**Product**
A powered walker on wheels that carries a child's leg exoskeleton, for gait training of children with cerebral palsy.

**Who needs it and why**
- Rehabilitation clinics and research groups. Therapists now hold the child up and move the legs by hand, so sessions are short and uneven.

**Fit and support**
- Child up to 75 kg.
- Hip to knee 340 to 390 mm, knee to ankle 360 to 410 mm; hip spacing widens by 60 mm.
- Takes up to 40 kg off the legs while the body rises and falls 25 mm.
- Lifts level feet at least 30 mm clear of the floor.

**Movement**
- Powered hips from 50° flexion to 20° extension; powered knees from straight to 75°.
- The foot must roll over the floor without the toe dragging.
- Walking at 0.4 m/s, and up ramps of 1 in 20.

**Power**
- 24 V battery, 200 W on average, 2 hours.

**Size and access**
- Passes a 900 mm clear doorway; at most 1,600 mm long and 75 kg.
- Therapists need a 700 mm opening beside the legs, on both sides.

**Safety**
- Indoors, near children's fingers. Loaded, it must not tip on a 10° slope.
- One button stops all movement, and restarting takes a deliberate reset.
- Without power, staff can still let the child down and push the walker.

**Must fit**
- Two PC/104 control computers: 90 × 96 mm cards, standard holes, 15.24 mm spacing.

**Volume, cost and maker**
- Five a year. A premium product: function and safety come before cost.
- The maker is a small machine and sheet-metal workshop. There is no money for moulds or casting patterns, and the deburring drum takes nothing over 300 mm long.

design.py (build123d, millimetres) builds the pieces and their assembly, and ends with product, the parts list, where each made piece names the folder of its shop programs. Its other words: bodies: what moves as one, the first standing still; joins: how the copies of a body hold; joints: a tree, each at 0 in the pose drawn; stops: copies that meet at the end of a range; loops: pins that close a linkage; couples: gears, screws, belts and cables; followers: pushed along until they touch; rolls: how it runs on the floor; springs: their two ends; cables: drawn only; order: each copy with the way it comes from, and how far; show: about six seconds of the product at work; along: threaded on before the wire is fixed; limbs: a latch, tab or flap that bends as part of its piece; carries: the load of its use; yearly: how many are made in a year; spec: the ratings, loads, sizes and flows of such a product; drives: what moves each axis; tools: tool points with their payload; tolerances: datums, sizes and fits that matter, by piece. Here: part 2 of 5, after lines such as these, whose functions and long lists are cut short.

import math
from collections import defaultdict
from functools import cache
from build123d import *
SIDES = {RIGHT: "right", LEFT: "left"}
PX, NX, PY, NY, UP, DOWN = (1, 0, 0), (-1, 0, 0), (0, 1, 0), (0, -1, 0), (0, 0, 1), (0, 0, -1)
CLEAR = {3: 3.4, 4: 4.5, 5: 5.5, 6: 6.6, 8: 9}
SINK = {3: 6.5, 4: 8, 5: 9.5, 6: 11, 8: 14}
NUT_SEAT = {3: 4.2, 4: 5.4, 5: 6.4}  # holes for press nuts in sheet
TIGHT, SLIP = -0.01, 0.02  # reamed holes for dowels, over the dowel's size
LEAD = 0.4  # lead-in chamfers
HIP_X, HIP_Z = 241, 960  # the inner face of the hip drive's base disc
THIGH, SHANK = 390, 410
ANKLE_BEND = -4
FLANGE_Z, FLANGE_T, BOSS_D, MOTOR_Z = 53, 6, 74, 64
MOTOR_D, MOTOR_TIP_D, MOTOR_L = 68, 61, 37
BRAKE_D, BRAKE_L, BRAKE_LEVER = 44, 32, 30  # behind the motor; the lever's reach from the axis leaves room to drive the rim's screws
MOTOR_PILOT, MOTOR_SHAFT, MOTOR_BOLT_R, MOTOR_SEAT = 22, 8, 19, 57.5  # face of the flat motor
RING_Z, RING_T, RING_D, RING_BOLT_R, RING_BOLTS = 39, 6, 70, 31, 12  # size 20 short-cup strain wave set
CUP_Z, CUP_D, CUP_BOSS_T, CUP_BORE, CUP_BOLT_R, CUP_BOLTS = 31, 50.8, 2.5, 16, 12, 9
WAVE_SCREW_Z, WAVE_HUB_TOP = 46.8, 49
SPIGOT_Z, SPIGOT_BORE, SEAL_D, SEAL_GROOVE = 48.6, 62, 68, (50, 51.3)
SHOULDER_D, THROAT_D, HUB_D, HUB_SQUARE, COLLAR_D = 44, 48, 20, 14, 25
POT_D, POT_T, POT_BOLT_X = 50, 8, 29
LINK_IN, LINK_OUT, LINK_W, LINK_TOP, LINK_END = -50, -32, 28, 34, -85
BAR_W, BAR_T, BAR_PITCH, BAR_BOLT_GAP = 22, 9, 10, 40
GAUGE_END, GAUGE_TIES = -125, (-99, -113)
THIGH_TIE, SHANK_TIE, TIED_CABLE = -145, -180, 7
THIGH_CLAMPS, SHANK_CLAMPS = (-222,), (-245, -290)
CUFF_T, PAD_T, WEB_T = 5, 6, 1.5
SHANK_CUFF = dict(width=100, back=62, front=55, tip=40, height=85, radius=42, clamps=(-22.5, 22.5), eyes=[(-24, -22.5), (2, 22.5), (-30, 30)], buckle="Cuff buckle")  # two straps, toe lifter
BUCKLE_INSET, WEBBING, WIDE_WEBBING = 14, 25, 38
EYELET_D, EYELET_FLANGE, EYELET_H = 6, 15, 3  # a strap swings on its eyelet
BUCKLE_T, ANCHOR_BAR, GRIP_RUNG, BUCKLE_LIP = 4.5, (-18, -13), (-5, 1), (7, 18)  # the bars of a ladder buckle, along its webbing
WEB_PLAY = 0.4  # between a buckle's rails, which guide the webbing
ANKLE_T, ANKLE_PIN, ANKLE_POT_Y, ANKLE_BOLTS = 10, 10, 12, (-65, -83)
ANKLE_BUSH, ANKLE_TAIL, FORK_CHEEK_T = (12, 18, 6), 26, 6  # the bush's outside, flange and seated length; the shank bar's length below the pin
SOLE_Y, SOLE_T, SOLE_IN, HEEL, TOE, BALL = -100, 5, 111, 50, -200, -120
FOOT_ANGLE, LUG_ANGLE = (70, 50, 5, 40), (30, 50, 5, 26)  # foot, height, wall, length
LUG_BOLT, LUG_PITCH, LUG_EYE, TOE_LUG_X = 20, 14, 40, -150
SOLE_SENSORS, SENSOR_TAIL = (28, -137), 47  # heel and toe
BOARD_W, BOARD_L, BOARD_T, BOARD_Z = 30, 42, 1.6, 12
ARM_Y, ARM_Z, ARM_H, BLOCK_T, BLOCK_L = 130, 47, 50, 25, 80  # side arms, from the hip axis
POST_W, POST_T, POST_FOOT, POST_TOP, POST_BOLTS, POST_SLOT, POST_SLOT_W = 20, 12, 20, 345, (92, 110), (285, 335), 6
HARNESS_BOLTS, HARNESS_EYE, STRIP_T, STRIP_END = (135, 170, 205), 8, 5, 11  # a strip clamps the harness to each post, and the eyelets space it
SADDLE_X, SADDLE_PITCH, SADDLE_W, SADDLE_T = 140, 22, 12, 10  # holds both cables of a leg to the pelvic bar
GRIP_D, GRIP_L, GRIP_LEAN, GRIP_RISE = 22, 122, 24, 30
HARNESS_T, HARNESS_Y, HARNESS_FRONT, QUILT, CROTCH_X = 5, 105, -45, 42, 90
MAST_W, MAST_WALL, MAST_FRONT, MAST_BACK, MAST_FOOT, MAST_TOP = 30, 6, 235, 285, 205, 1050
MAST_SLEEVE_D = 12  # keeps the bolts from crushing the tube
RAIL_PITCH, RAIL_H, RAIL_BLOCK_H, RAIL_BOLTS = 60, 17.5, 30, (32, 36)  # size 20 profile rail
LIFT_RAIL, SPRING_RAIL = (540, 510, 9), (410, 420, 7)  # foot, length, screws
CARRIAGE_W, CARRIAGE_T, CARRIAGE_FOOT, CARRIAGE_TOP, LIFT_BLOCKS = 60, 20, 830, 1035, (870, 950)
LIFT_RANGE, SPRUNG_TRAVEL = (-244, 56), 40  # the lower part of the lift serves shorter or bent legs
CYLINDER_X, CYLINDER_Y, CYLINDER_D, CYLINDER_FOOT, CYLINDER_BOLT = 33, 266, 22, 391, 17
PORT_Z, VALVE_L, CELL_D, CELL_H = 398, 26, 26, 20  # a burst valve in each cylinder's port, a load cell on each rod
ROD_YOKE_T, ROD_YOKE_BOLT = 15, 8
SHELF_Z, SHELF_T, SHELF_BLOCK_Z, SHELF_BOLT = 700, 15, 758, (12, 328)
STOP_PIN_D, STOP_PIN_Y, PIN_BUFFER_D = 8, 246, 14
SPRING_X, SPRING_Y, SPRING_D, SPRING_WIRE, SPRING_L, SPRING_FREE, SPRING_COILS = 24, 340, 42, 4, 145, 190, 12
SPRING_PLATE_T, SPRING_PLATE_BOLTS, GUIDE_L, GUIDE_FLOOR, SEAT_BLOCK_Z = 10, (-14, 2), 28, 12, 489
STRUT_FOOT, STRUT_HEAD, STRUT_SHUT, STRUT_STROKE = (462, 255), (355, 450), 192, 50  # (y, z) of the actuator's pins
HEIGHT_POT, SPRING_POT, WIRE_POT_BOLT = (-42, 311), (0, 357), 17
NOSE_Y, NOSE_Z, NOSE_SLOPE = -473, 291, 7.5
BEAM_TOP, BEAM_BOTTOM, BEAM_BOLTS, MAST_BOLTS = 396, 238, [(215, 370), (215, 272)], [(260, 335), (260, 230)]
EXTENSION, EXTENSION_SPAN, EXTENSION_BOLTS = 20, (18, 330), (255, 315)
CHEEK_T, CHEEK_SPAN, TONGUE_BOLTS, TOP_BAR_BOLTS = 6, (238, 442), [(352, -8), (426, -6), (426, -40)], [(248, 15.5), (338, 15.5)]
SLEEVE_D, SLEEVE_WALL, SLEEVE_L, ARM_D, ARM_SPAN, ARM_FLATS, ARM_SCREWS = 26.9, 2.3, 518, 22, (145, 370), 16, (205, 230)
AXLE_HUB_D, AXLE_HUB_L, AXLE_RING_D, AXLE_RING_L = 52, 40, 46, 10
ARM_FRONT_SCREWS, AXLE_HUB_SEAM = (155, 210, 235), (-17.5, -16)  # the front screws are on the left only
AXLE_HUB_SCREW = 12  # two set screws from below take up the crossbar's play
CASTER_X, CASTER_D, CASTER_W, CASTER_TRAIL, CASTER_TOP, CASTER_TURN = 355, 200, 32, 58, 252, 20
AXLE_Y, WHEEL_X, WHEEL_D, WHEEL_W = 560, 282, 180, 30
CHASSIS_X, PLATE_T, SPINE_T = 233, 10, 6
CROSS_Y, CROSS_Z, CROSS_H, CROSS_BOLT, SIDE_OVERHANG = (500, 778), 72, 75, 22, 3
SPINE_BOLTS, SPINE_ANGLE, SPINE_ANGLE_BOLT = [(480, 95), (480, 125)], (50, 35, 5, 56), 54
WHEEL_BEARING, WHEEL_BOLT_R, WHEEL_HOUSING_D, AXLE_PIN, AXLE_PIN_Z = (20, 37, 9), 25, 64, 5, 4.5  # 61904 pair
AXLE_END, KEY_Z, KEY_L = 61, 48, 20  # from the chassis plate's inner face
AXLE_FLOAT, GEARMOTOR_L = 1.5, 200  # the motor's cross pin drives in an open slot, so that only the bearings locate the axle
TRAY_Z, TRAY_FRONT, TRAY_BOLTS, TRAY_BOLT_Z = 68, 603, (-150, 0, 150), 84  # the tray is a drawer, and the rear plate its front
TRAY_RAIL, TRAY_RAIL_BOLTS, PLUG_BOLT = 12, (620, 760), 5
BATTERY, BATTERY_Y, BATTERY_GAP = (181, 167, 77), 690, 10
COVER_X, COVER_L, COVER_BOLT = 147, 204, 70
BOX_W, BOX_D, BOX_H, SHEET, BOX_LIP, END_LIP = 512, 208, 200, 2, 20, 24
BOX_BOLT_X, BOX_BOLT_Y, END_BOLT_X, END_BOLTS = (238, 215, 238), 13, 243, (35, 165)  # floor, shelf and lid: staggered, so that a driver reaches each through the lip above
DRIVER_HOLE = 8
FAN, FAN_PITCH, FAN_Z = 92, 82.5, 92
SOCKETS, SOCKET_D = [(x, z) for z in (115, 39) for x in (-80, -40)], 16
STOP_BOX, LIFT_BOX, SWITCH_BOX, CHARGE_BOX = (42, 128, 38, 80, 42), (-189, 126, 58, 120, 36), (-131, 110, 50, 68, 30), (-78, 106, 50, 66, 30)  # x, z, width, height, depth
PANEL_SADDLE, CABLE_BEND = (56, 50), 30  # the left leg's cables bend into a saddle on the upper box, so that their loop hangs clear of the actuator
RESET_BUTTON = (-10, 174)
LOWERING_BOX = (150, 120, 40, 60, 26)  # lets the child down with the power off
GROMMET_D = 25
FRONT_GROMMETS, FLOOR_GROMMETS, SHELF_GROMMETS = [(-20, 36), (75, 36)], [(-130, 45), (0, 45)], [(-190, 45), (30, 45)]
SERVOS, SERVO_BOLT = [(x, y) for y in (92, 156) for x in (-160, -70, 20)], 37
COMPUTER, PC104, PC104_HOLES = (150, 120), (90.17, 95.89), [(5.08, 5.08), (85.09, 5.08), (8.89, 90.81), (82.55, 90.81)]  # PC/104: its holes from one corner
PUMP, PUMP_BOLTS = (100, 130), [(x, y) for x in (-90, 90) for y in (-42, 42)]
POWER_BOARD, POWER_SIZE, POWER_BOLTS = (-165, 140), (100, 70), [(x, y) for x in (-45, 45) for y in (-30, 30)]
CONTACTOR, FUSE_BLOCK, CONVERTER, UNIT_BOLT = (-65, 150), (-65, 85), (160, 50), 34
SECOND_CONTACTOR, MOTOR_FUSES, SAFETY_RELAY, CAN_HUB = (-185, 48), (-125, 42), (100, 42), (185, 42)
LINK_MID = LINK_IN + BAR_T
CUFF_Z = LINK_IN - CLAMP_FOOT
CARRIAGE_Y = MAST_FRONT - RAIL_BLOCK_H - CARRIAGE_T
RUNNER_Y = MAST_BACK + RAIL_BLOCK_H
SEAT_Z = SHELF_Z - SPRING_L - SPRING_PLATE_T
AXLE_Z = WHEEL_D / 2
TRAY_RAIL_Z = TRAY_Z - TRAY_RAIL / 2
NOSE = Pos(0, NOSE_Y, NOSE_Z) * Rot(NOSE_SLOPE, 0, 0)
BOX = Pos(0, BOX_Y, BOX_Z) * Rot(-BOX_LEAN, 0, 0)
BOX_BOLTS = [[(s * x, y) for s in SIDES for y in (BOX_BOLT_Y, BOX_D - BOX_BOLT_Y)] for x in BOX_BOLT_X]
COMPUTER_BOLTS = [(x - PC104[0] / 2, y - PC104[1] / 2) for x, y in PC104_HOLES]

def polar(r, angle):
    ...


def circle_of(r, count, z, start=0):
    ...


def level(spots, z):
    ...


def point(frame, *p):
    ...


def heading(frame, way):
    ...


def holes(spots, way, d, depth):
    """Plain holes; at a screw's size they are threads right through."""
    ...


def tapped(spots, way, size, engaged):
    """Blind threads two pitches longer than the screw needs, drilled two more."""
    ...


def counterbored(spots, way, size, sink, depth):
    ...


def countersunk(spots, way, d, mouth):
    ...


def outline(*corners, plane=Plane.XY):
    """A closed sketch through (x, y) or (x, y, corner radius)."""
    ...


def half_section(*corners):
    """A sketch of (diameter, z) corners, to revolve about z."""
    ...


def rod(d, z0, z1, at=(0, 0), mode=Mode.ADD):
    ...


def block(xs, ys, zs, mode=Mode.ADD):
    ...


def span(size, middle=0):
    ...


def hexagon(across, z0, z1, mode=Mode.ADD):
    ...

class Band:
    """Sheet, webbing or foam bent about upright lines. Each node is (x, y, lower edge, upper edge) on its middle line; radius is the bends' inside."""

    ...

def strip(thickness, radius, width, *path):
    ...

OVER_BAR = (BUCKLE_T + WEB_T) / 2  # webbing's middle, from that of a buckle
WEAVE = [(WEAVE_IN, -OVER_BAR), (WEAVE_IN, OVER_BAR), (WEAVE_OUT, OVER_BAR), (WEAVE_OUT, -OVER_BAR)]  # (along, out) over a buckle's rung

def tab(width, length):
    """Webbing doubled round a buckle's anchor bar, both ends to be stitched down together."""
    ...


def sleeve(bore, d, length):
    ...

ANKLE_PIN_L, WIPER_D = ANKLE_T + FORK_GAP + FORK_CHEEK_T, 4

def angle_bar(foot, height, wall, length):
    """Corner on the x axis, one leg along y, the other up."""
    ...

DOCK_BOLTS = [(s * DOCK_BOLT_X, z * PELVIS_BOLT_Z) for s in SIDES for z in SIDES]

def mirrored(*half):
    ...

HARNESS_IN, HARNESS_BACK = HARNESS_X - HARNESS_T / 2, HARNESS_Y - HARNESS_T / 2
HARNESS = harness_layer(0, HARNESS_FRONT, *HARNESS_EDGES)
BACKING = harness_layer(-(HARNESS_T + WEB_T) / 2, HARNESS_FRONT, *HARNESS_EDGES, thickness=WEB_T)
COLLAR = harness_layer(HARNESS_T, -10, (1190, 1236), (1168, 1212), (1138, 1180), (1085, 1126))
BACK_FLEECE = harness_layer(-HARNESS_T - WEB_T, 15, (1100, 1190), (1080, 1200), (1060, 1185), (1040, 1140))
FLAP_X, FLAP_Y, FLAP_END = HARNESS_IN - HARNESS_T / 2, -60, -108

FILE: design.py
RIGHT_FLAP = Band(HARNESS_T, 10, (-FLAP_X, -14, 1030, 1223), (-FLAP_X, FLAP_Y, 1030, 1223), (FLAP_END, FLAP_Y, 1030, 1220))
FLAP_FACE = (HARNESS_T + WEB_T) / 2
CHEST_BAND = Band(WEB_T, 15, (-FLAP_X - FLAP_FACE, HARNESS_FRONT - 0.5, 1110, 1150), (-FLAP_X - FLAP_FACE, FLAP_Y - FLAP_FACE, 1110, 1150), (FLAP_END, FLAP_Y - FLAP_FACE, 1110, 1150))
SLING_Y = HARNESS_BACK - HARNESS_T - WEB_T / 2
SLING_Z = HIP_Z + sum(POST_SLOT) / 2
SLING = Band(WEB_T, 3, (1, SLING_Y, 1085, 1125), (30, SLING_Y, 1100, 1150), (135, 0, SLING_Z - 22, SLING_Z + 22), (205, 0, SLING_Z - 22, SLING_Z + 22), (232, 0, 1215, 1282), (285, 0, 1135, 1205))
RIGHT_SLING = Band(WEB_T, SLING.radius, *[(-x, *rest) for x, *rest in SLING.nodes])
LOOP_X, LOOP_Y = span(POST_T + WEB_T + 0.6), POST_W / 2 + WEB_T / 2 + 0.3
SLING_LOOP = strip(WEB_T, WEB_T, WIDE_WEBBING, (-33, WEB_T), (LOOP_X[0], WEB_T), (LOOP_X[0], LOOP_Y), (LOOP_X[1], LOOP_Y), (LOOP_X[1], WEB_T), (33, WEB_T))  # box-stitched to the sling on both sides of the post
SOCKET_TAB, CROTCH_TAB = tab(WEBBING, 45), tab(WIDE_WEBBING, 70)


def hanging(width, radius, *path):
    """Webbing that hangs through (stand-off, height, middle of its width)."""
    return Band(WEB_T, radius, *[(off, z, *span(width, x)) for off, z, x in path])


def woven(off, z, x):
    """Hanging webbing's way through a buckle that lies on its front at that height."""
    return [(off - OVER_BAR - out, z - along, x) for along, out in WEAVE]


CHEST_PLUG, TAIL_PLUG, SIDE_SLIDER = (-4, 875, -155), (0, 1158, -299), (0, 1122, 239)  # stand-off, height, x
CHEST_STRAP = hanging(WEBBING, WEB_T, (0, 1108, -140), (0, 1020, -152), (-4, 925, -155), *woven(*CHEST_PLUG), (-4, 850, -155), (-14, 800, -132), (-14, 600, -132), (-26, 560, -135), (-14, 535, -135), (-2, 560, -135), (-8, 585, -135))
SLING_TAIL = hanging(WEBBING, WEB_T, (0, 1232, -260), (0, 1200, -290), *woven(*TAIL_PLUG), (0, 1135, -299), (0, 1075, -335), (0, 1000, -390), (0, 940, -400), (0, 785, -403))  # hangs outside the hip's brake
RIGHT_SIDE_STRAP = hanging(20, 20, (0, 1250, -236), (0, 1205, -236), (-24, 1120, -236), (-54, 1020, -236), (-62, 900, -236), (-58, 780, -236), (-30, 690, -242))
LEFT_SIDE_STRAP = hanging(20, WEB_T, (0, 1240, 242), (0, 1150, 239), *woven(*SIDE_SLIDER), (0, 1102, 239), (-54, 1020, 240), (-60, 900, 252), (-72, 870, 252))
CROTCH_STRAP = hanging(WIDE_WEBBING, WEB_T, (0, 1105, 0), (0, 600, 0), (2 * OVER_BAR, 600, 0), (2 * OVER_BAR, 850, 0))  # its tongue is doubled up behind the pad
PAD_FACE = HIP_X + CUFF_Z - CUFF_T - PAD_T - WEB_T / 2
LADDER_STRAP = strip(WEB_T, 10, 38, (PAD_FACE, 760), (PAD_FACE, 728), (110, 722), (62, 700), (50, 630), (80, 546), (160, 485))


def eyed_layer(band):
    with BuildPart() as part:
        add(band.shape())
        for side in SIDES:
            holes([(side * (band.nodes[-1][0] - band.thickness / 2), 0, HIP_Z + z) for z in HARNESS_BOLTS], (side, 0, 0), HARNESS_EYE - 0.3, band.thickness)
    return part.part


@cache
def make_harness():
    return eyed_layer(HARNESS)


@cache
def make_harness_backing():
    return eyed_layer(BACKING)


@cache
def bent(band):
    with BuildPart() as part:
        add(band.shape())
    return part.part


def make_fleece_collar():
    return bent(COLLAR)


def make_back_fleece():
    return bent(BACK_FLEECE)


def make_right_flap():
    return bent(RIGHT_FLAP)


def make_chest_band():
    return bent(CHEST_BAND)


def make_left_sling():
    return bent(SLING)


def make_right_sling():
    return bent(RIGHT_SLING)


def make_chest_strap():
    return bent(CHEST_STRAP)


def make_right_side_strap():
    return bent(RIGHT_SIDE_STRAP)


def make_left_side_strap():
    return bent(LEFT_SIDE_STRAP)


def make_ladder_strap():
    return bent(LADDER_STRAP)


def make_sling_tail():
    return bent(SLING_TAIL)


def make_sling_loop():
    return bent(SLING_LOOP)


def make_crotch_strap():
    return bent(CROTCH_STRAP)


def make_crotch_tab():
    return bent(CROTCH_TAB)


def make_socket_tab():
    return bent(SOCKET_TAB)


@cache
def patch(thickness, *corners):
    with BuildPart() as part:
        extrude(outline(*corners), thickness)
    return part.part


def make_fleece_binding():
    return patch(WEB_T, *mirrored((5, -22, 2), (5, 22, 2)))


def make_left_flap():
    return patch(HARNESS_T, (-14, 1030), (-14, 1223), (-76, 1223, 5), (-62, 1110), (-46, 1030, 5))


def make_side_fleece():
    return patch(HARNESS_T, (-12, 1176, 4), (-12, 1234, 8), (-54, 1230, 8), (-50, 1188, 12))


def make_fleece_pad():
    return patch(HARNESS_T, (-27, 860, 8), (27, 860, 8), (27, 944, 8), (-27, 944, 8))


def make_crotch_pad():
    return patch(HARNESS_T, (-24, 650, 6), (24, 650, 6), (24, 859, 6), (-24, 859, 6))


# Column

def rail_bolts(foot, length, count):
    return [foot + length / 2 + (k - (count - 1) / 2) * RAIL_PITCH for k in range(count)]


def runner_bolts(z, y):
    return [(x, y, height) for x in span(RAIL_BOLTS[0]) for height in span(RAIL_BOLTS[1], z)]


STOP_PINS = (SHELF_Z - SPRUNG_TRAVEL - PIN_BUFFER_D / 2, SHELF_Z + SHELF_T + STOP_PIN_D / 2)


@cache
def make_mast():
    with BuildPart() as part:
        block(span(MAST_W), (MAST_FRONT, MAST_BACK), (MAST_FOOT, MAST_TOP))
        block(span(MAST_W - 2 * MAST_WALL), (MAST_FRONT + MAST_WALL, MAST_BACK - MAST_WALL), (MAST_FOOT, MAST_TOP), Mode.SUBTRACT)
        holes([(0, MAST_FRONT, z) for z in rail_bolts(*LIFT_RAIL)], PY, 5, MAST_WALL)
        holes([(0, MAST_BACK, z) for z in rail_bolts(*SPRING_RAIL)], NY, 5, MAST_WALL)
        holes([(-MAST_W / 2, y, z) for y, z in MAST_BOLTS], PX, MAST_SLEEVE_D + 0.2, MAST_W)
        holes([(-MAST_W / 2, STOP_PIN_Y, z) for z in STOP_PINS], PX, STOP_PIN_D + TIGHT, MAST_W)
    return part.part


MAST_SLEEVE_L = MAST_W - 0.2


def make_mast_sleeve():
    return sleeve(8.4, MAST_SLEEVE_D, MAST_SLEEVE_L)


@cache
def make_lift_carriage():
    with BuildPart() as part:
        block(span(CARRIAGE_W), (0, CARRIAGE_T), (CARRIAGE_FOOT, CARRIAGE_TOP))
        for z in LIFT_BLOCKS:
            counterbored(runner_bolts(z, 0), PY, 5, 6, CARRIAGE_T)
        holes([(x, 0, HIP_Z + ARM_Z + z) for x, z in DOCK_BOLTS], PY, 8, CARRIAGE_T)
        tapped([(s * ROD_YOKE_BOLT, CARRIAGE_T / 2, CARRIAGE_TOP) for s in SIDES], DOWN, 8, 15)
    return part.part


CYLINDERS = [(s * CYLINDER_X, CYLINDER_Y) for s in SIDES]
SPRINGS = [(s * SPRING_X, SPRING_Y) for s in SIDES]
ROD_YOKE_BOLTS = [(s * ROD_YOKE_BOLT, CARRIAGE_Y + CARRIAGE_T / 2) for s in SIDES]
SHELF_BOLTS = [(s * SHELF_BOLT[0], SHELF_BOLT[1]) for s in SIDES]
CYLINDER_BOLTS = [(x, y + s * CYLINDER_BOLT) for x, y in CYLINDERS for s in SIDES]
WIRE_POT_BOLTS = [(SPRING_POT[0] + s * WIRE_POT_BOLT, SPRING_POT[1]) for s in SIDES] + [(HEIGHT_POT[0], HEIGHT_POT[1] + s * WIRE_POT_BOLT) for s in SIDES]


@cache
def make_rod_yoke():
    with BuildPart() as part:
        extrude(outline(*mirrored((22, 210, 8), (22, 278, 8), (27, 288, 8), (27, 319, 4), (50, 319, 4), (50, 215, 10), (30, CARRIAGE_Y, 4))), ROD_YOKE_T)
        holes(level(ROD_YOKE_BOLTS, 0), UP, CLEAR[8], ROD_YOKE_T)
        holes(level(CYLINDERS, 0), UP, CLEAR[6], ROD_YOKE_T)
        tapped([(*HEIGHT_POT, 0)], UP, 3, 6)
    return part.part


@cache
def make_sprung_shelf():
    with BuildPart() as part:
        extrude(outline(*mirrored((MAST_W / 2 + 1.5, MAST_BACK + RAIL_H + 4, 7), (MAST_W / 2 + 1.5, MAST_FRONT + 3), (64, MAST_FRONT + 3, 4), (64, 372, 20))), SHELF_T)
        holes(level(CYLINDERS, 0), UP, CYLINDER_D + 0.5, SHELF_T)
        tapped(level(CYLINDER_BOLTS, SHELF_T), DOWN, 4, 6)
        tapped(level(WIRE_POT_BOLTS, SHELF_T), DOWN, 3, 5)
        holes(level([SPRING_POT], 0), UP, 4.5, SHELF_T)
        counterbored(level(SHELF_BOLTS, 0), UP, 6, 7, SHELF_T)
        tapped(level(SPRINGS, 0), UP, 6, 8)
    return part.part


@cache
def make_shelf_block():
    foot, depth = SHELF_Z + SHELF_T, 25
    with BuildPart() as part:
        block(span(50), (RUNNER_Y, RUNNER_Y + depth), (foot, foot + 80))
        counterbored(runner_bolts(SHELF_BLOCK_Z, RUNNER_Y + depth), NY, 5, 6, depth)
        tapped(level(SHELF_BOLTS, foot), UP, 6, 12)
    return part.part


SEAT_BACK = STRUT_HEAD[0] + 12


@cache
def make_seat_bracket():
    foot = STRUT_HEAD[1] - 12
    with BuildPart() as part:
        block(span(46), (RUNNER_Y, SEAT_BACK), (foot, SEAT_Z))
        block(span(20.4), (STRUT_HEAD[0] - 16, SEAT_BACK), (foot, SEAT_Z - 26), Mode.SUBTRACT)
        fillet(part.edges().filter_by(Axis.Y).filter_by(lambda e: abs(e.center().Z - SEAT_Z + 26) < 0.1), 7)
        counterbored(runner_bolts(SEAT_BLOCK_Z, SEAT_BACK), NY, 5, SEAT_BACK - RUNNER_Y - 34, SEAT_BACK - RUNNER_Y)
        holes([(-23, *STRUT_HEAD)], PX, 6 + TIGHT, 46)
        tapped([(0, SPRING_Y + y, SEAT_Z) for y in SPRING_PLATE_BOLTS], DOWN, 6, 10)
    return part.part


@cache
def make_spring_plate():
    with BuildPart() as part:
        with BuildSketch():
            SlotCenterToCenter(2 * SPRING_X, SPRING_D + 4)
        extrude(amount=SPRING_PLATE_T)
        holes([(x, 0, 0) for x, y in SPRINGS], UP, 6, SPRING_PLATE_T)
        holes([(0, SPRING_POT[1] - SPRING_Y, 0)], UP, 3, SPRING_PLATE_T)
        holes([(0, y, 0) for y in SPRING_PLATE_BOLTS], UP, CLEAR[6], SPRING_PLATE_T)
        countersunk([(0, y, SPRING_PLATE_T) for y in SPRING_PLATE_BOLTS], DOWN, CLEAR[6], 13.4)
    return part.part


@cache
def make_spring_guide():
    d = SPRING_D - 2 * SPRING_WIRE - 1.5
    with BuildPart() as part:
        revolve(half_section((CLEAR[6], 0), (d, 0), (d, GUIDE_L - 4), (d - 5, GUIDE_L), (SINK[6], GUIDE_L), (SINK[6], GUIDE_FLOOR), (CLEAR[6], GUIDE_FLOOR)), Axis.Z)
    return part.part


@cache
def make_suspension_spring():
    with BuildPart() as part:
        rod(SPRING_D, 0, SPRING_L)  # the envelope of the coils
        rod(SPRING_D - 2 * SPRING_WIRE, 0, SPRING_L, mode=Mode.SUBTRACT)
    return part.part


# Beam and front axle; side plates are drawn in the product's (y, z)

def on_nose(y, z, *radius):
    return (*point(NOSE, 0, y, z)[1:], *radius)


@cache
def make_beam():
    start, shoulder = EXTENSION_SPAN[1] + 5, CHEEK_SPAN[1] + 1
    with BuildPart() as part:
        extrude(outline((MAST_FRONT, BEAM_BOTTOM), (MAST_FRONT, BEAM_TOP), on_nose(shoulder, 21), on_nose(shoulder, -58), (70, 287, 300)), MAST_W / 2, both=True)
        extrude(outline(on_nose(start, -36), on_nose(shoulder, -58), on_nose(shoulder, 21), on_nose(shoulder - 7, 21), on_nose(shoulder - 7, EXTENSION / 2, 6.5), on_nose(start, EXTENSION / 2)), EXTENSION / 2, both=True)
        holes(level(BEAM_BOLTS, -MAST_W / 2), UP, 8, MAST_W)
        holes(level([on_nose(*p) for p in TONGUE_BOLTS], -MAST_W / 2), UP, CLEAR[6], MAST_W)
    return part.part


@cache
def make_clamp_cheek():
    front, rear = CHEEK_SPAN
    with BuildPart() as part:
        extrude(outline((front, -20, 2), (rear, -58, 2), (rear, 20.5, 2), (front, 20.5, 2)), CHEEK_T)
        holes(level(TONGUE_BOLTS + [(y, 0) for y in EXTENSION_BOLTS], 0), UP, CLEAR[6], CHEEK_T)
        holes(level(TOP_BAR_BOLTS, 0), UP, CLEAR[4], CHEEK_T)
    return part.part


@cache
def make_top_bar():
    with BuildPart() as part:
        block(span(EXTENSION), (CHEEK_SPAN[0] - 3, CHEEK_SPAN[1] - 14), (EXTENSION / 2, EXTENSION / 2 + 12))
        holes([(-EXTENSION / 2, y, z) for y, z in TOP_BAR_BOLTS], PX, 4, EXTENSION)
    return part.part


@cache
def make_front_extension():
    with BuildPart() as part:
        block(span(EXTENSION), EXTENSION_SPAN, span(EXTENSION))
        holes([(-EXTENSION / 2, y, 0) for y in EXTENSION_BOLTS], PX, CLEAR[6], EXTENSION)
        tapped([(0, EXTENSION_SPAN[0], 0)], PY, 8, 17)
    return part.part


AXLE_HUB_SEAT = -20


@cache
def make_axle_hub():
    (a, b), (low, high) = span(AXLE_HUB_L), AXLE_HUB_SEAM
    with BuildPart() as part:
        revolve(half_section((SLEEVE_D + 0.3, a), (AXLE_HUB_D - 2, a), (AXLE_HUB_D, a + 1), (AXLE_HUB_D, low), (AXLE_HUB_D - 1.6, low), (AXLE_HUB_D - 1.6, high), (AXLE_HUB_D, high),
                             (AXLE_HUB_D, b - 1), (AXLE_HUB_D - 2, b), (SLEEVE_D + 0.3, b)), Axis.Z)
        block((EXTENSION_SPAN[0], AXLE_HUB_D), span(AXLE_HUB_D), span(EXTENSION + 0.2), Mode.SUBTRACT)
        counterbored([(-AXLE_HUB_D / 2, 0, 0)], PX, 8, AXLE_HUB_D / 2 + AXLE_HUB_SEAT, AXLE_HUB_D)
        holes([(0, -AXLE_HUB_D / 2, s * AXLE_HUB_SCREW) for s in SIDES], PY, 6, AXLE_HUB_D / 2)
    return part.part


@cache
def make_axle_ring():
    with BuildPart() as part:
        revolve(half_section((SLEEVE_D + 0.3, 0), (AXLE_RING_D, 0), (AXLE_RING_D, AXLE_RING_L - 2), (AXLE_RING_D - 4, AXLE_RING_L), (SLEEVE_D + 0.3, AXLE_RING_L)), Axis.Z)
        holes([(0, -AXLE_RING_D / 2, 4.5)], PY, 4, AXLE_RING_D / 2)
    return part.part


@cache
def make_crossbar():
    with BuildPart() as part:
        rod(SLEEVE_D, *span(SLEEVE_L))
        rod(SLEEVE_D - 2 * SLEEVE_WALL, *span(SLEEVE_L), mode=Mode.SUBTRACT)
        chamfer(part.edges().filter_by(GeomType.CIRCLE), LEAD)
        holes([(*polar(-SLEEVE_D, NOSE_SLOPE), 0)], (*polar(1, NOSE_SLOPE), 0), 8.2, 2 * SLEEVE_D)
        holes([(0, -SLEEVE_D / 2, s * z) for s in SIDES for z in ARM_SCREWS], PY, CLEAR[5], SLEEVE_D / 2)
        holes([(-SLEEVE_D / 2, 0, z) for z in ARM_FRONT_SCREWS], PX, CLEAR[4], SLEEVE_D / 2)
    return part.part


@cache
def make_caster_arm():
    with BuildPart() as part:
        rod(ARM_D, *ARM_SPAN)
        for side in SIDES:
            block(span(ARM_D), (side * ARM_FLATS / 2, side * ARM_D), (2 * CASTER_X - ARM_SPAN[1], ARM_SPAN[1]), Mode.SUBTRACT)
        holes([(0, -ARM_D / 2, CASTER_X)], PY, 8.4, ARM_D)
        tapped([(0, -ARM_D / 2, z) for z in ARM_SCREWS], PY, 5, 9)
        tapped([(-ARM_D / 2, 0, z) for z in ARM_FRONT_SCREWS], PX, 4, 8)
    return part.part


# Rear chassis

@cache
def make_spine_plate():
    y, z = STRUT_FOOT
    with BuildPart() as part:
        extrude(outline((197, 392, 3), (197, 250, 5), (238, 205, 20), (450, CROSS_Z + 3, 20), (CROSS_Y[0] - 0.5, CROSS_Z + 3, 2), (CROSS_Y[0] - 0.5, 160, 20), (y + 14, z + 16, 14), (y - 14, z + 16, 14),
                        (y - 36, 215, 14), (290, 392, 20)), SPINE_T)
        holes(level(BEAM_BOLTS + MAST_BOLTS, 0), UP, CLEAR[8], SPINE_T)
        holes(level(SPINE_BOLTS, 0), UP, CLEAR[6], SPINE_T)
        holes([(y, z, 0)], UP, 6 + TIGHT, SPINE_T)
    return part.part


SPINE_X, SPINE_Z = MAST_W / 2 + SPINE_T, sum(z for y, z in SPINE_BOLTS) / 2


@cache
def make_spine_block():
    with BuildPart() as part:
        block(span(MAST_W, SPINE_BOLTS[0][0]), span(60, SPINE_Z), span(MAST_W))
        holes(level(SPINE_BOLTS, -MAST_W / 2), UP, 6, MAST_W)
    return part.part


@cache
def make_spine_angle():
    wall = SPINE_ANGLE[2]
    with BuildPart() as part:
        angle_bar(*SPINE_ANGLE)
        holes([(z - SPINE_Z, 0, CROSS_Y[0] - y) for y, z in SPINE_BOLTS], PY, CLEAR[6], wall)
        holes([(z - SPINE_Z, SPINE_ANGLE_BOLT - SPINE_X, 0) for y, z in SPINE_BOLTS], UP, CLEAR[6], wall)
    return part.part


CROSS_BOLTS = [CROSS_Z + CROSS_H / 2 + s * CROSS_BOLT for s in SIDES]
COVER_BOLTS = [s * COVER_X + k * COVER_BOLT for s in SIDES for k in SIDES]


@cache
def make_front_plate():
    with BuildPart() as part:
        block(span(2 * CHASSIS_X), (0, PLATE_T), (CROSS_Z, CROSS_Z + CROSS_H))
        for side in SIDES:
            tapped([(side * CHASSIS_X, PLATE_T / 2, z) for z in CROSS_BOLTS], (-side, 0, 0), 6, 10)
        holes([(s * SPINE_ANGLE_BOLT, 0, z) for s in SIDES for y, z in SPINE_BOLTS], PY, 6, PLATE_T)
        tapped([(x, PLATE_T / 2, CROSS_Z + CROSS_H) for x in COVER_BOLTS], DOWN, 4, 6.5)
    return part.part


@cache
def make_rear_plate():
    low, high, end = TRAY_BOLT_Z + 12, CROSS_Z + CROSS_H - 12, CHASSIS_X - 26
    with BuildPart() as part:
        block(span(2 * CHASSIS_X), (CROSS_Z, CROSS_Z + CROSS_H), (0, PLATE_T))
        for side in SIDES:
            extrude(outline((side * 12, low, 10), (side * end, low, 10), (side * end, high, 10), (side * 12, high, 10)), PLATE_T, mode=Mode.SUBTRACT)  # hand holds
            tapped([(side * CHASSIS_X, z, PLATE_T / 2) for z in CROSS_BOLTS], (-side, 0, 0), 6, 10)
        holes([(x, TRAY_BOLT_Z, 0) for x in TRAY_BOLTS], UP, 4, PLATE_T)
    return part.part


@cache
def make_tray_rail():
    with BuildPart() as part:
        block(span(TRAY_RAIL), (TRAY_FRONT, CROSS_Y[1] - 2), span(TRAY_RAIL))
        holes([(-TRAY_RAIL / 2, y, 0) for y in TRAY_RAIL_BOLTS], PX, 5, TRAY_RAIL)
    return part.part


def under_box(y, z=0, *radius):
    return (*point(BOX, 0, y, z)[1:], *radius)

@cache
def make_chassis_side():
    front, rear = CROSS_Y[0] - SIDE_OVERHANG, CROSS_Y[1] + PLATE_T + SIDE_OVERHANG
    with BuildPart() as part:
        extrude(outline((front, CROSS_Z, 3), (530, 50, 10), (rear, 42, 8), (rear, under_box(BOX_D)[1] - 1, 4), under_box(BOX_D), under_box(4, 0, 3), (533, CROSS_Z + CROSS_H - 1, 6), (front, CROSS_Z + CROSS_H - 1, 2)), PLATE_T)
        extrude(outline((625, 85, 10), (755, 85, 10), (755, 158, 10), (625, 168, 10)), PLATE_T, mode=Mode.SUBTRACT)
        holes([(AXLE_Y, AXLE_Z, 0)], UP, 30, PLATE_T)
        holes([(AXLE_Y + x, AXLE_Z + y, z) for x, y, z in circle_of(WHEEL_BOLT_R, 4, 0, 45)], UP, CLEAR[5], PLATE_T)
        holes([(y + PLATE_T / 2, z, 0) for y in CROSS_Y for z in CROSS_BOLTS], UP, CLEAR[6], PLATE_T)
        holes([(y, TRAY_RAIL_Z, 0) for y in TRAY_RAIL_BOLTS], UP, CLEAR[5], PLATE_T)
        tapped([(*under_box(y), PLATE_T / 2) for y in (BOX_BOLT_Y, BOX_D - BOX_BOLT_Y)], (*heading(BOX, DOWN)[1:], 0), 5, 8)
    return part.part


WHEEL_SEAT, HOUSING_END = PLATE_T + 2 * WHEEL_BEARING[2], PLATE_T + 21
AXLE_SLOT = AXLE_PIN_Z + AXLE_PIN / 2 + AXLE_FLOAT


@cache
def make_axle_housing():
    bore = WHEEL_BEARING[1]
    with BuildPart() as part:
        revolve(half_section((bore + 2 * LEAD, PLATE_T), (WHEEL_HOUSING_D, PLATE_T), (WHEEL_HOUSING_D, HOUSING_END - 1), (WHEEL_HOUSING_D - 2, HOUSING_END), (32, HOUSING_END), (32, WHEEL_SEAT + 0.1), (bore, WHEEL_SEAT + 0.1), (bore, PLATE_T + LEAD)), Axis.Z)
        counterbored(circle_of(WHEEL_BOLT_R, 4, HOUSING_END, 45), DOWN, 5, 5.5, HOUSING_END - PLATE_T)
    return part.part


@cache
def make_stub_axle():
    d = WHEEL_BEARING[0]
    with BuildPart() as part:
        revolve(half_section((0, 0.5), (25, 0.5), (25, PLATE_T), (d + 0.01, PLATE_T), (d + 0.01, WHEEL_SEAT - 1), (d - 0.04, WHEEL_SEAT - 0.5), (d - 0.04, AXLE_END - 0.5), (d - 1, AXLE_END), (0, AXLE_END)), Axis.Z)
        holes([(0, 0, 0)], UP, 12 + SLIP, 22)
        block(span(26), span(AXLE_PIN + 0.05), (0, AXLE_SLOT), Mode.SUBTRACT)
        with BuildSketch(Plane.XZ.offset(-d / 2 + 3.5)):  # DIN 6885 keyway
            with Locations((0, KEY_Z)):
                SlotOverall(KEY_L, 6, rotation=90)
        extrude(amount=-d, mode=Mode.SUBTRACT)
        tapped([(0, 0, AXLE_END)], DOWN, 6, 13)
    return part.part


TRAY_BACK, TRAY_TOP = CROSS_Y[1] - SHEET / 2, TRAY_BOLT_Z + 9
TRAY = strip(SHEET, SHEET, 2 * CHASSIS_X - 2, (TRAY_FRONT, TRAY_TOP), (TRAY_FRONT, TRAY_Z + SHEET / 2), (TRAY_BACK, TRAY_Z + SHEET / 2), (TRAY_BACK, TRAY_TOP))
HOLD_DOWN_X = BATTERY[0] + BATTERY_GAP + SHEET / 2 + 0.2
HOLD_DOWN = strip(SHEET, SHEET, 30, *mirrored((HOLD_DOWN_X + 24, SHEET / 2), (HOLD_DOWN_X, SHEET / 2), (HOLD_DOWN_X, BATTERY[2] + SHEET / 2)))
HOLD_DOWN_BOLTS = [s * (HOLD_DOWN_X + 15) for s in SIDES]
COVER_Z = CROSS_Z + CROSS_H + 0.75
MOTOR_COVER = strip(1.5, 1.5, COVER_L, (CROSS_Y[0] - 2, COVER_Z), (529, COVER_Z), (567, 200))


@cache
def make_battery_tray():
    with BuildPart() as part:
        add(TRAY.shape())
        holes([(CROSS_Y[1], TRAY_BOLT_Z, x) for x in TRAY_BOLTS], NX, CLEAR[4], SHEET)
        holes([(BATTERY_Y, TRAY_Z, x) for x in HOLD_DOWN_BOLTS], PY, NUT_SEAT[4], SHEET)
    return part.part


CRADLE_T = 12


@cache
def make_battery_cradle():
    """It parts the two batteries; the tray's lips and the hold-down hold them the other ways."""
    with BuildPart() as part:
        block(span(2 * BATTERY_GAP), span(BATTERY[1]), (0, CRADLE_T))
    return part.part


@cache
def make_battery_hold_down():
    with BuildPart() as part:
        add(HOLD_DOWN.shape())
        holes([(x, 0, 0) for x in HOLD_DOWN_BOLTS], PY, CLEAR[4], SHEET)
        holes([(s * PLUG_BOLT, BATTERY[2], 0) for s in SIDES], PY, NUT_SEAT[3], SHEET)
    return part.part


@cache
def make_motor_cover():
    with BuildPart() as part:
        add(MOTOR_COVER.shape())
        holes([(CROSS_Y[0] + PLATE_T / 2, CROSS_Z + CROSS_H, s * COVER_BOLT) for s in SIDES], PY, CLEAR[4], 1.5)
    return part.part


# Electronics boxes. A panel's x runs into the box, y up, z along it

PANEL = strip(SHEET, SHEET, BOX_W - 2 * SHEET, (BOX_LIP, SHEET / 2), (SHEET / 2, SHEET / 2), (SHEET / 2, BOX_H - SHEET / 2), (BOX_LIP, BOX_H - SHEET / 2))
END_Y = (BOX_D + SHEET) / 2
END_PANEL = Band(SHEET, SHEET, *[(x, y, 0, BOX_H) for x, y in ((SHEET - END_LIP, -END_Y), (SHEET / 2, -END_Y), (SHEET / 2, END_Y), (SHEET - END_LIP, END_Y))])
FAN_BOLTS = [(x, y) for x in span(FAN_PITCH) for y in span(FAN_PITCH)]


def case_bolts(x, z, width, height, depth):
    return [(x, z + s * (height / 2 - 12)) for s in SIDES]


def panel_holes(spots, d):
    holes([(0, z, x) for x, z in spots], PX, d, SHEET)


def box_panel(storey):
    foot, top = BOX_BOLT_X[storey:storey + 2]
    add(PANEL.shape())
    panel_holes([(s * END_BOLT_X, z) for s in SIDES for z in END_BOLTS], NUT_SEAT[4])
    holes([(BOX_BOLT_Y, 0, s * foot) for s in SIDES], PY, 6.2, SHEET)
    holes([(BOX_BOLT_Y, BOX_H, s * foot) for s in SIDES], NY, DRIVER_HOLE, SHEET)
    holes([(BOX_BOLT_Y, BOX_H, s * top) for s in SIDES], NY, NUT_SEAT[5], SHEET)


@cache
def make_rear_panel(storey):
    with BuildPart() as part:
        box_panel(storey)
    return part.part


@cache
def make_lower_front_panel():
    with BuildPart() as part:
        box_panel(0)
        panel_holes([LOWERING_BOX[:2]], 20)
        panel_holes([spot for case in (LIFT_BOX, SWITCH_BOX, CHARGE_BOX, LOWERING_BOX) for spot in case_bolts(*case)], CLEAR[4])
        panel_holes([CHARGE_BOX[:2]], 14)
        panel_holes(FRONT_GROMMETS, GROMMET_D)
    return part.part


@cache
def make_upper_front_panel():
    with BuildPart() as part:
        box_panel(1)
        panel_holes([*SOCKETS, RESET_BUTTON], SOCKET_D + 0.3)
        panel_holes(case_bolts(*STOP_BOX), CLEAR[4])
        panel_holes([STOP_BOX[:2]], 14)
        panel_holes([PANEL_SADDLE], NUT_SEAT[4])
    return part.part


@cache
def make_end_panel():
    with BuildPart() as part:
        add(END_PANEL.shape())
        holes([(END_BOLT_X - BOX_W / 2, -BOX_D, z) for z in END_BOLTS], PY, 5.2, 2 * BOX_D)
        holes([(0, 0, FAN_Z)], PX, FAN - 6, SHEET)
        holes([(0, y, FAN_Z + z) for y, z in FAN_BOLTS], PX, CLEAR[4], SHEET)
    return part.part


def deck(storey, margin=0):
    with BuildSketch() as sketch:
        with Locations((0, BOX_D / 2)):
            RectangleRounded(BOX_W - 2 * SHEET + 4 * margin, BOX_D + 2 * margin, 2)
    extrude(sketch.sketch, SHEET)
    holes(level(BOX_BOLTS[storey], 0), UP, 6.2, SHEET)


def around(centre, spots):
    return [(centre[0] + x, centre[1] + y) for x, y in spots]


def ears(centre, reach):
    return around(centre, [(-reach, 0), (reach, 0)])


FLOOR_UNITS = [("Contactor", CONTACTOR), ("Contactor", SECOND_CONTACTOR), ("Fuse block", FUSE_BLOCK), ("Converter", CONVERTER)]
SHELF_UNITS = [("Motor fuse block", MOTOR_FUSES), ("Safety relay", SAFETY_RELAY), ("CAN hub", CAN_HUB)]
FLOOR_NUTS = {4: around(PUMP, PUMP_BOLTS) + [p for _, spot in FLOOR_UNITS for p in ears(spot, UNIT_BOLT)], 3: around(POWER_BOARD, POWER_BOLTS)}
SHELF_NUTS = {4: [p for _, spot in SHELF_UNITS for p in ears(spot, UNIT_BOLT)], 3: around(COMPUTER, COMPUTER_BOLTS) + [p for servo in SERVOS for p in ears(servo, SERVO_BOLT)]}


@cache
def make_box_floor():
    with BuildPart() as part:
        deck(0)
        holes(level(FLOOR_GROMMETS, 0), UP, GROMMET_D, SHEET)
        for size, spots in FLOOR_NUTS.items():
            holes(level(spots, 0), UP, NUT_SEAT[size], SHEET)
    return part.part


@cache
def make_box_shelf():
    with BuildPart() as part:
        deck(1)
        holes(level(SHELF_GROMMETS, 0), UP, GROMMET_D, SHEET)
        for size, spots in SHELF_NUTS.items():
            holes(level(spots, 0), UP, NUT_SEAT[size], SHEET)
    return part.part


@cache
def make_box_lid():
    with BuildPart() as part:
        deck(2, SHEET)
    return part.part


@cache
def make_power_board():
    with BuildPart() as part:
        block(span(POWER_SIZE[0]), span(POWER_SIZE[1]), (0, BOARD_T))
        holes(level(POWER_BOLTS, 0), UP, 3.2, BOARD_T)
    return part.part


# Bought parts

KEY = {3: 2.5, 4: 3, 5: 4, 6: 5, 8: 6}


@cache
def make_cap_screw(d, length):
    head = {3: 5.5, 4: 7, 5: 8.5, 6: 10, 8: 13}[d]
    with BuildPart() as part:
        rod(d, -length, 0)
        rod(head, 0, d)
        hexagon(KEY[d], 0.45 * d, d, Mode.SUBTRACT)
    return part.part


@cache
def make_button_screw(d, length):
    head, height = {3: 5.7, 4: 7.6, 5: 9.5, 6: 10.5, 8: 14}[d], 0.55 * d
    with BuildPart() as part:
        revolve(half_section((0, -length), (d, -length), (d, 0), (head, 0), (head, 0.2 * height), (0.85 * head, 0.6 * height), (0.55 * head, height), (0, height)), Axis.Z)
        hexagon(0.62 * d, 0.3 * height, height, Mode.SUBTRACT)
    return part.part


@cache
def make_flat_screw(d, length):
    with BuildPart() as part:
        revolve(half_section((0, -length), (d, -length), (d, -0.62 * d), (2.24 * d, 0), (0, 0)), Axis.Z)
        hexagon(0.62 * d, -0.44 * d, 0, Mode.SUBTRACT)
    return part.part


@cache
def make_set_screw(d, length):
    with BuildPart() as part:
        rod(d, -length, 0)
        hexagon(d / 2, -0.4 * length, 0, Mode.SUBTRACT)
    return part.part


@cache
def make_tapping_screw(d, length):
    with BuildPart() as part:
        revolve(half_section((0, -length), (0.6, -length), (d, 0.8 * d - length), (d, 0), (5.5, 0), (5.5, 1.4), (3.6, 2.4), (0, 2.4)), Axis.Z)
    return part.part


@cache
def make_dowel(d, length):
    with BuildPart() as part:
        rod(d, 0, length)
        chamfer(part.edges().filter_by(GeomType.CIRCLE), 0.3)
    return part.part


@cache
def make_lock_nut(d):
    across_flats, metal, height = {6: (10, 5.2, 7), 8: (13, 6.8, 9.2)}[d]
    with BuildPart() as part:
        hexagon(across_flats, 0, metal)
        rod(0.94 * across_flats, 0, height)
        rod(d, 0, height, mode=Mode.SUBTRACT)
    return part.part


PRESS_NUT = {3: (6.3, 2), 4: (7.9, 3.2), 5: (8.7, 3.8)}  # diameter and height of the body
NUT_SHANK = SHEET - 0.1


@cache
def make_press_nut(d):
    body, height = PRESS_NUT[d]
    with BuildPart() as part:
        rod(NUT_SEAT[d] + 0.02, -NUT_SHANK, 0)
        rod(body, 0, height)
        rod(d, -NUT_SHANK, height, mode=Mode.SUBTRACT)
    return part.part


@cache
def make_mast_plug():
    depth = MAST_BACK - MAST_FRONT
    with BuildPart() as part:
        block(span(MAST_W), span(depth), (0, 3))
        fillet(part.edges().group_by(Axis.Z)[-1], 2)
        block(span(MAST_W - 2 * MAST_WALL + 0.04), span(depth - 2 * MAST_WALL + 0.04), (-10, 0))
        block(span(MAST_W - 2 * MAST_WALL - 4), span(depth - 2 * MAST_WALL - 4), (-10, 0), Mode.SUBTRACT)
    return part.part


@cache
def ring(bore, d, z0, z1):
    with BuildPart() as part:
        revolve(half_section((bore, z0), (d, z0), (d, z1), (bore, z1)), Axis.Z)
    return part.part


@cache
def inner_race(bore, d, width):
    race = bore + 0.32 * (d - bore)
    with BuildPart() as part:
        revolve(half_section((bore, 0, 0.3), (race, 0), (race, 0.3 * width), (race - 1, width / 2), (race, 0.7 * width), (race, width), (bore, width, 0.3)), Axis.Z)
    return part.part


@cache
def outer_race(bore, d, width):
    """With its balls and seals as one ring."""
    race, rim = bore + 0.32 * (d - bore) + 0.1, d - 0.32 * (d - bore)
    with BuildPart() as part:
        revolve(half_section((race, 0.3), (rim, 0.3), (rim, 0), (d, 0, 0.3), (d, width, 0.3), (rim, width), (rim, width - 0.3), (race, width - 0.3), (race, 0.7 * width), (race - 1, width / 2), (race, 0.3 * width)), Axis.Z)
    return part.part


@cache
def make_circular_spline():
    with BuildPart() as part:
        revolve(half_section((CUP_D + 0.3, RING_Z), (RING_D, RING_Z, 0.3), (RING_D, RING_Z + RING_T, 0.3), (CUP_D + 0.3, RING_Z + RING_T)), Axis.Z)
        holes(circle_of(RING_BOLT_R, RING_BOLTS, RING_Z), UP, CLEAR[3], RING_T)
    return part.part


@cache
def make_flexspline():
    floor, rim = CUP_Z + CUP_BOSS_T, RING_Z + RING_T
    with BuildPart() as part:
        revolve(half_section((CUP_BORE, CUP_Z, 0.3), (32, CUP_Z), (32, floor - 0.6), (CUP_D, floor - 0.6, 1), (CUP_D, rim), (CUP_D - 1.2, rim), (CUP_D - 1.2, floor), (CUP_BORE, floor)), Axis.Z)
        holes(circle_of(CUP_BOLT_R, CUP_BOLTS, CUP_Z), UP, CLEAR[4], CUP_BOSS_T)
    return part.part


@cache
def make_wave_generator():
    low, high, d = RING_Z + 0.6, RING_Z + RING_T - 0.2, CUP_D - 1.4
    with BuildPart() as part:
        revolve(half_section((MOTOR_SHAFT, low), (d, low), (d, high), (d - 3, high), (d - 3, high - 2), (d - 12, high - 2), (d - 12, high), (14, high), (14, WAVE_HUB_TOP), (MOTOR_SHAFT, WAVE_HUB_TOP)), Axis.Z)
        for x, y, z in circle_of(d / 2 - 3.75, 17, high):  # the flexible bearing's balls
            rod(3.8, high - 2, high - 0.4, (x, y))
        holes([(0, 0, WAVE_SCREW_Z)], PX, 3, 8)
    return part.part


@cache
def make_o_ring():
    with BuildPart() as part:
        Torus(SEAL_D / 2 + 0.5, 0.5)
    return part.part


@cache
def make_motor_stator():
    top = MOTOR_Z + MOTOR_L
    with BuildPart() as part:
        revolve(half_section((MOTOR_SHAFT + 0.1, MOTOR_Z - 2), (MOTOR_PILOT, MOTOR_Z - 2), (MOTOR_PILOT, MOTOR_Z), (MOTOR_D, MOTOR_Z), (MOTOR_D, MOTOR_Z + 9), (MOTOR_TIP_D, top, 1.5), (0, top), (0, top - 1.5),
                             (MOTOR_TIP_D - 2, top - 1.5), (MOTOR_D - 3, MOTOR_Z + 9), (20, MOTOR_Z + 9), (20, MOTOR_Z + 13), (50, MOTOR_Z + 13), (50, top - 9), (MOTOR_SHAFT + 0.1, top - 9)), Axis.Z)
        block(span(16), (-MOTOR_D / 2 - 3, -MOTOR_D / 2 + 3), (MOTOR_Z + 1, MOTOR_Z + 8))  # plug for the phases, Hall sensors and brake
        rod(BRAKE_D, top, top + BRAKE_L)  # spring-applied brake
        block(span(8), (0, BRAKE_LEVER), (top + BRAKE_L - 8, top + BRAKE_L - 4))  # its hand release
        holes(circle_of(MOTOR_BOLT_R, 3, MOTOR_Z), UP, 4, 7.5)
    return part.part


@cache
def make_motor_rotor():
    top, tip = MOTOR_Z + MOTOR_L - 4, RING_Z + 0.6
    with BuildPart() as part:
        revolve(half_section((0, tip), (MOTOR_SHAFT, tip), (MOTOR_SHAFT, top - 4.9), (20, top - 4.9), (20, top - 2.5), (51, top - 2.5), (51, MOTOR_Z + 12), (58, MOTOR_Z + 12), (58, top), (0, top)), Axis.Z)
        block((MOTOR_SHAFT / 2 - 0.5, MOTOR_SHAFT), span(MOTOR_SHAFT), (tip, tip + 12), Mode.SUBTRACT)
    return part.part


@cache
def make_potentiometer_case():
    with BuildPart() as part:
        revolve(half_section((COLLAR_D + 3, -POT_T), (POT_D - 2, -POT_T), (POT_D, 1 - POT_T), (POT_D, 0), (COLLAR_D + 3, 0), (COLLAR_D + 3, -1.9), (40.4, -1.9), (40.4, 1.9 - POT_T), (COLLAR_D + 3, 1.9 - POT_T)), Axis.Z)
        for side in SIDES:
            block((side * 22, side * (POT_BOLT_X + 4)), span(9), (-2, 0))
        holes([(s * POT_BOLT_X, 0, 0) for s in SIDES], DOWN, CLEAR[3], 2)
    return part.part


@cache
def make_potentiometer_wiper():
    with BuildPart() as part:
        add(ring(COLLAR_D - 0.08, COLLAR_D + 2.8, -POT_T, 0))  # over the crush ribs of its bore
        add(ring(COLLAR_D, 40, 2 - POT_T, -2))
    return part.part


@cache
def make_gauge_bridge():
    with BuildPart() as part:
        a, b = span(BAR_W + 3)
        extrude(outline((a, LINK_IN - 1.5, 1.5), (b, LINK_IN - 1.5, 1.5), (b, LINK_OUT + 1.5, 1.5), (a, LINK_OUT + 1.5, 1.5), plane=Plane.XZ.offset(-LINK_END + 3)), LINK_END - GAUGE_END - 5)
        block(span(BAR_W), (GAUGE_END, LINK_END), (LINK_IN, LINK_OUT), Mode.SUBTRACT)
    return part.part


@cache
def make_cam_buckle(webbing):
    """The strap runs over the base and under the sprung cam, which is drawn as one with it"""
    with BuildPart() as part:
        extrude(outline((-14, 0), (7, 0), (7, 6, 2), (-5, 13, 3), (-14, 13, 3), plane=Plane.XZ), webbing / 2 + 3, both=True)
        block((-15, 8), span(webbing + 1), (3, 3.1 + WEB_T), Mode.SUBTRACT)
        block((-5.5, 8), span(webbing + 1), (3, 14), Mode.SUBTRACT)
        holes([(0, 0, 0)], UP, CLEAR[4], 3)
        countersunk([(0, 0, 3)], DOWN, CLEAR[4], 9)
    return part.part


@cache
def make_strap_eyelet():
    with BuildPart() as part:
        revolve(half_section((4.3, 0), (EYELET_D, 0), (EYELET_D, WEB_T), (EYELET_FLANGE, WEB_T), (EYELET_FLANGE, EYELET_H, 0.8), (4.3, EYELET_H)), Axis.Z)
    return part.part


@cache
def make_harness_eyelet():
    with BuildPart() as part:
        revolve(half_section((5.3, 0), (14, 0), (14, 0.5), (HARNESS_EYE, 0.5), (HARNESS_EYE, WEB_T + HARNESS_T), (5.3, WEB_T + HARNESS_T)), Axis.Z)
    return part.part


def rungs(webbing, *bars):
    """Bars between two side rails; the webbing runs along x, and z is across it."""
    for bar in bars:
        with BuildSketch() as section:
            with Locations((sum(bar) / 2, 0)):
                RectangleRounded(bar[1] - bar[0], BUCKLE_T, WEB_T)
        extrude(section.sketch, webbing / 2 + 1, both=True)
    for side in SIDES:
        low, high = ANCHOR_BAR[0], max(bar[1] for bar in bars)
        inner, outer = side * (webbing + WEB_PLAY) / 2, side * (webbing / 2 + 4)
        extrude(outline((low, inner), (high, inner), (high, outer, 2), (low, outer, 2), plane=Plane.XZ), BUCKLE_T / 2, both=True)


@cache
def ladder_buckle(webbing):
    with BuildPart() as part:
        rungs(webbing, ANCHOR_BAR, GRIP_RUNG, BUCKLE_LIP)
    return part.part


PRONG_L = 24


@cache
def make_buckle_plug():
    root, half = ANCHOR_BAR[0], WEBBING / 2 + 1
    with BuildPart() as part:
        rungs(WEBBING, ANCHOR_BAR, GRIP_RUNG, BUCKLE_LIP)
        block((root + 2, root - PRONG_L), span(BUCKLE_T), span(5))
        for s in SIDES:
            prong = [(-2, half), (13, half), (13, half + 2), (19, half + 1.5), (PRONG_L, half - 2.5), (13, half - 3), (-2, half - 2.5)]
            extrude(outline(*[(root - x, s * z) for x, z in prong], plane=Plane.XZ), BUCKLE_T / 2, both=True)
    return part.part


@cache
def make_buckle_socket():
    root, half = GRIP_RUNG[0] - 2, WEBBING / 2 + 1
    with BuildPart() as part:
        rungs(WEBBING, ANCHOR_BAR, (root, root + 5))
        block((root + 2, root + PRONG_L + 5), span(BUCKLE_T + 2 * WEB_T), span(2 * half + 6))
        block((root + 4.5, root + PRONG_L + 5), span(BUCKLE_T + 0.2), span(2 * half + 0.4), Mode.SUBTRACT)
        for s in SIDES:
            block((root + 6, root + PRONG_L - 7.8), span(2 * BUCKLE_T), (s * (half - 3), s * (half + 3)), Mode.SUBTRACT)  # windows that the prongs catch in
    return part.part


@cache
def make_cable_tie():
    (a, b), back = span(BAR_T, LINK_MID + BAR_T / 2), BAR_W / 2 + TIED_CABLE + 0.2
    with BuildPart() as part:
        extrude(outline((-BAR_W / 2 - 1, a - 1, 1), (back + 1, a - 1, 3), (back + 1, b + 1, 3), (-BAR_W / 2 - 1, b + 1, 1), plane=Plane.XZ), 2.4, both=True)
        block((-BAR_W / 2 - 6, -BAR_W / 2), span(7), (a + 1, b - 1))
        block((-BAR_W / 2, back), span(7), (a, b), Mode.SUBTRACT)
    return part.part


@cache
def make_wrap_tie():
    (a, b), (low, high) = span(BAR_W + 3), span(2 * BAR_T + 3, LINK_MID)
    with BuildPart() as part:
        extrude(outline(*[(x, z, 2.5) for x, z in ((a - 1, low - 1), (b + 1, low - 1), (b + 1, high + 1), (a - 1, high + 1))], plane=Plane.XZ), 1.25, both=True)
        block((b, b + 4), span(4.5), span(4.5, LINK_MID))
        extrude(outline(*[(x, z, 1.5) for x, z in ((a, low), (b, low), (b, high), (a, high))], plane=Plane.XZ), 3, both=True, mode=Mode.SUBTRACT)
    return part.part


@cache
def make_cable_saddle():
    with BuildPart() as part:
        with BuildSketch():
            RectangleRounded(SADDLE_PITCH + 16, SADDLE_W, 2)
        extrude(amount=SADDLE_T)
        for x in span(SADDLE_PITCH):
            block(span(TIED_CABLE + 0.2, x), span(SADDLE_W), (0, TIED_CABLE + 0.2), Mode.SUBTRACT)
        holes([(0, 0, 0)], UP, CLEAR[4], SADDLE_T)
    return part.part


@cache
def make_ankle_bush():
    d, flange, length = ANKLE_BUSH
    with BuildPart() as part:
        revolve(half_section((ANKLE_PIN + 0.07, -length), (d, -length), (d, 0), (flange, 0), (flange, 0.95), (ANKLE_PIN + 0.07, 0.95)), Axis.Z)
    return part.part


@cache
def make_ankle_potentiometer():
    with BuildPart() as part:
        block(span(20), span(33), (0, 12))
        rod(6.1, 0, 11, mode=Mode.SUBTRACT)
        holes([(0, s * ANKLE_POT_Y, 0) for s in SIDES], UP, CLEAR[3], 12)
    return part.part


@cache
def make_ankle_wiper():
    with BuildPart() as part:
        rod(WIPER_D - 0.03, -4.5, 0)
        rod(6, 0, 10.9)
    return part.part


@cache
def make_sole_sensor():
    with BuildPart() as part:
        rod(18, 0, 0.4)
        block(span(7), (0, SENSOR_TAIL), (0, 0.4))
    return part.part


SHANK_CUFF_Y = sum(SHANK_CLAMPS) / 2
LIFTER_TOP, LIFTER_PITCH = (SHANK_CUFF["eyes"][-1][0], SHANK_CUFF_Y + SHANK_CUFF["eyes"][-1][1]), 12
LIFTER_FOOT = point(Pos(0, -SHANK) * Rot(0, 0, ANKLE_BEND), TOE_LUG_X, SOLE_Y - LUG_ANGLE[2] + LUG_EYE, 0)[:2]


@cache
def make_toe_lifter():
    length = math.dist(LIFTER_TOP, LIFTER_FOOT)
    with BuildPart() as part:
        with BuildSketch():
            with Locations((length / 2, 0)):
                SlotCenterToCenter(length, 18)
        extrude(amount=WEB_T)
        holes([(length, 0, 0), *[(k * LIFTER_PITCH, 0, 0) for k in range(4)]], UP, EYELET_D, WEB_T)  # each eye further on lifts the toe by 2 N m more
    return part.part


@cache
def make_foam_grip():
    bore = GRIP_D - 0.8
    with BuildPart() as part:
        revolve(half_section((bore, 9), (32, 9, 2), (35, 55, 200), (31, GRIP_L - 18, 4), (39, GRIP_L - 13, 3), (39, GRIP_L, 3), (bore, GRIP_L)), Axis.Z)
    return part.part


@cache
def make_star_knob():
    with BuildPart() as part:
        rod(8, -35, 0)
        rod(14, 0, 14)
        with BuildSketch(Plane.XY.offset(14)) as star:
            Circle(25)
            with PolarLocations(29, 5):
                Circle(9, mode=Mode.SUBTRACT)
            fillet(star.vertices(), 3)
        extrude(amount=14)
    return part.part


@cache
def rail(foot, length, count):
    """y points away from the mast."""
    with BuildPart() as part:
        extrude(outline(*mirrored((10, 0), (10, 8), (7.5, 10.5), (10, 13), (10, RAIL_H)), plane=Plane.XY.offset(foot)), length)
        counterbored([(0, RAIL_H, z) for z in rail_bolts(foot, length, count)], NY, 5, 8.5, RAIL_H)
    return part.part


@cache
def make_rail_block():
    with BuildPart() as part:
        extrude(outline(*mirrored((22, RAIL_BLOCK_H), (22, 4.6), (10.05, 4.6), (10.05, 8.03), (7.57, 10.5), (10.05, 12.97), (10.05, RAIL_H + 0.3))), 77.5 / 2, both=True)
        holes(runner_bolts(0, RAIL_BLOCK_H), NY, 5, 8)
    return part.part


CYLINDER_HEAD = SHELF_Z + SHELF_T
ROD_FOOT, ROD_TOP = CYLINDER_FOOT + 16 - LIFT_RANGE[0], CARRIAGE_TOP - CELL_H
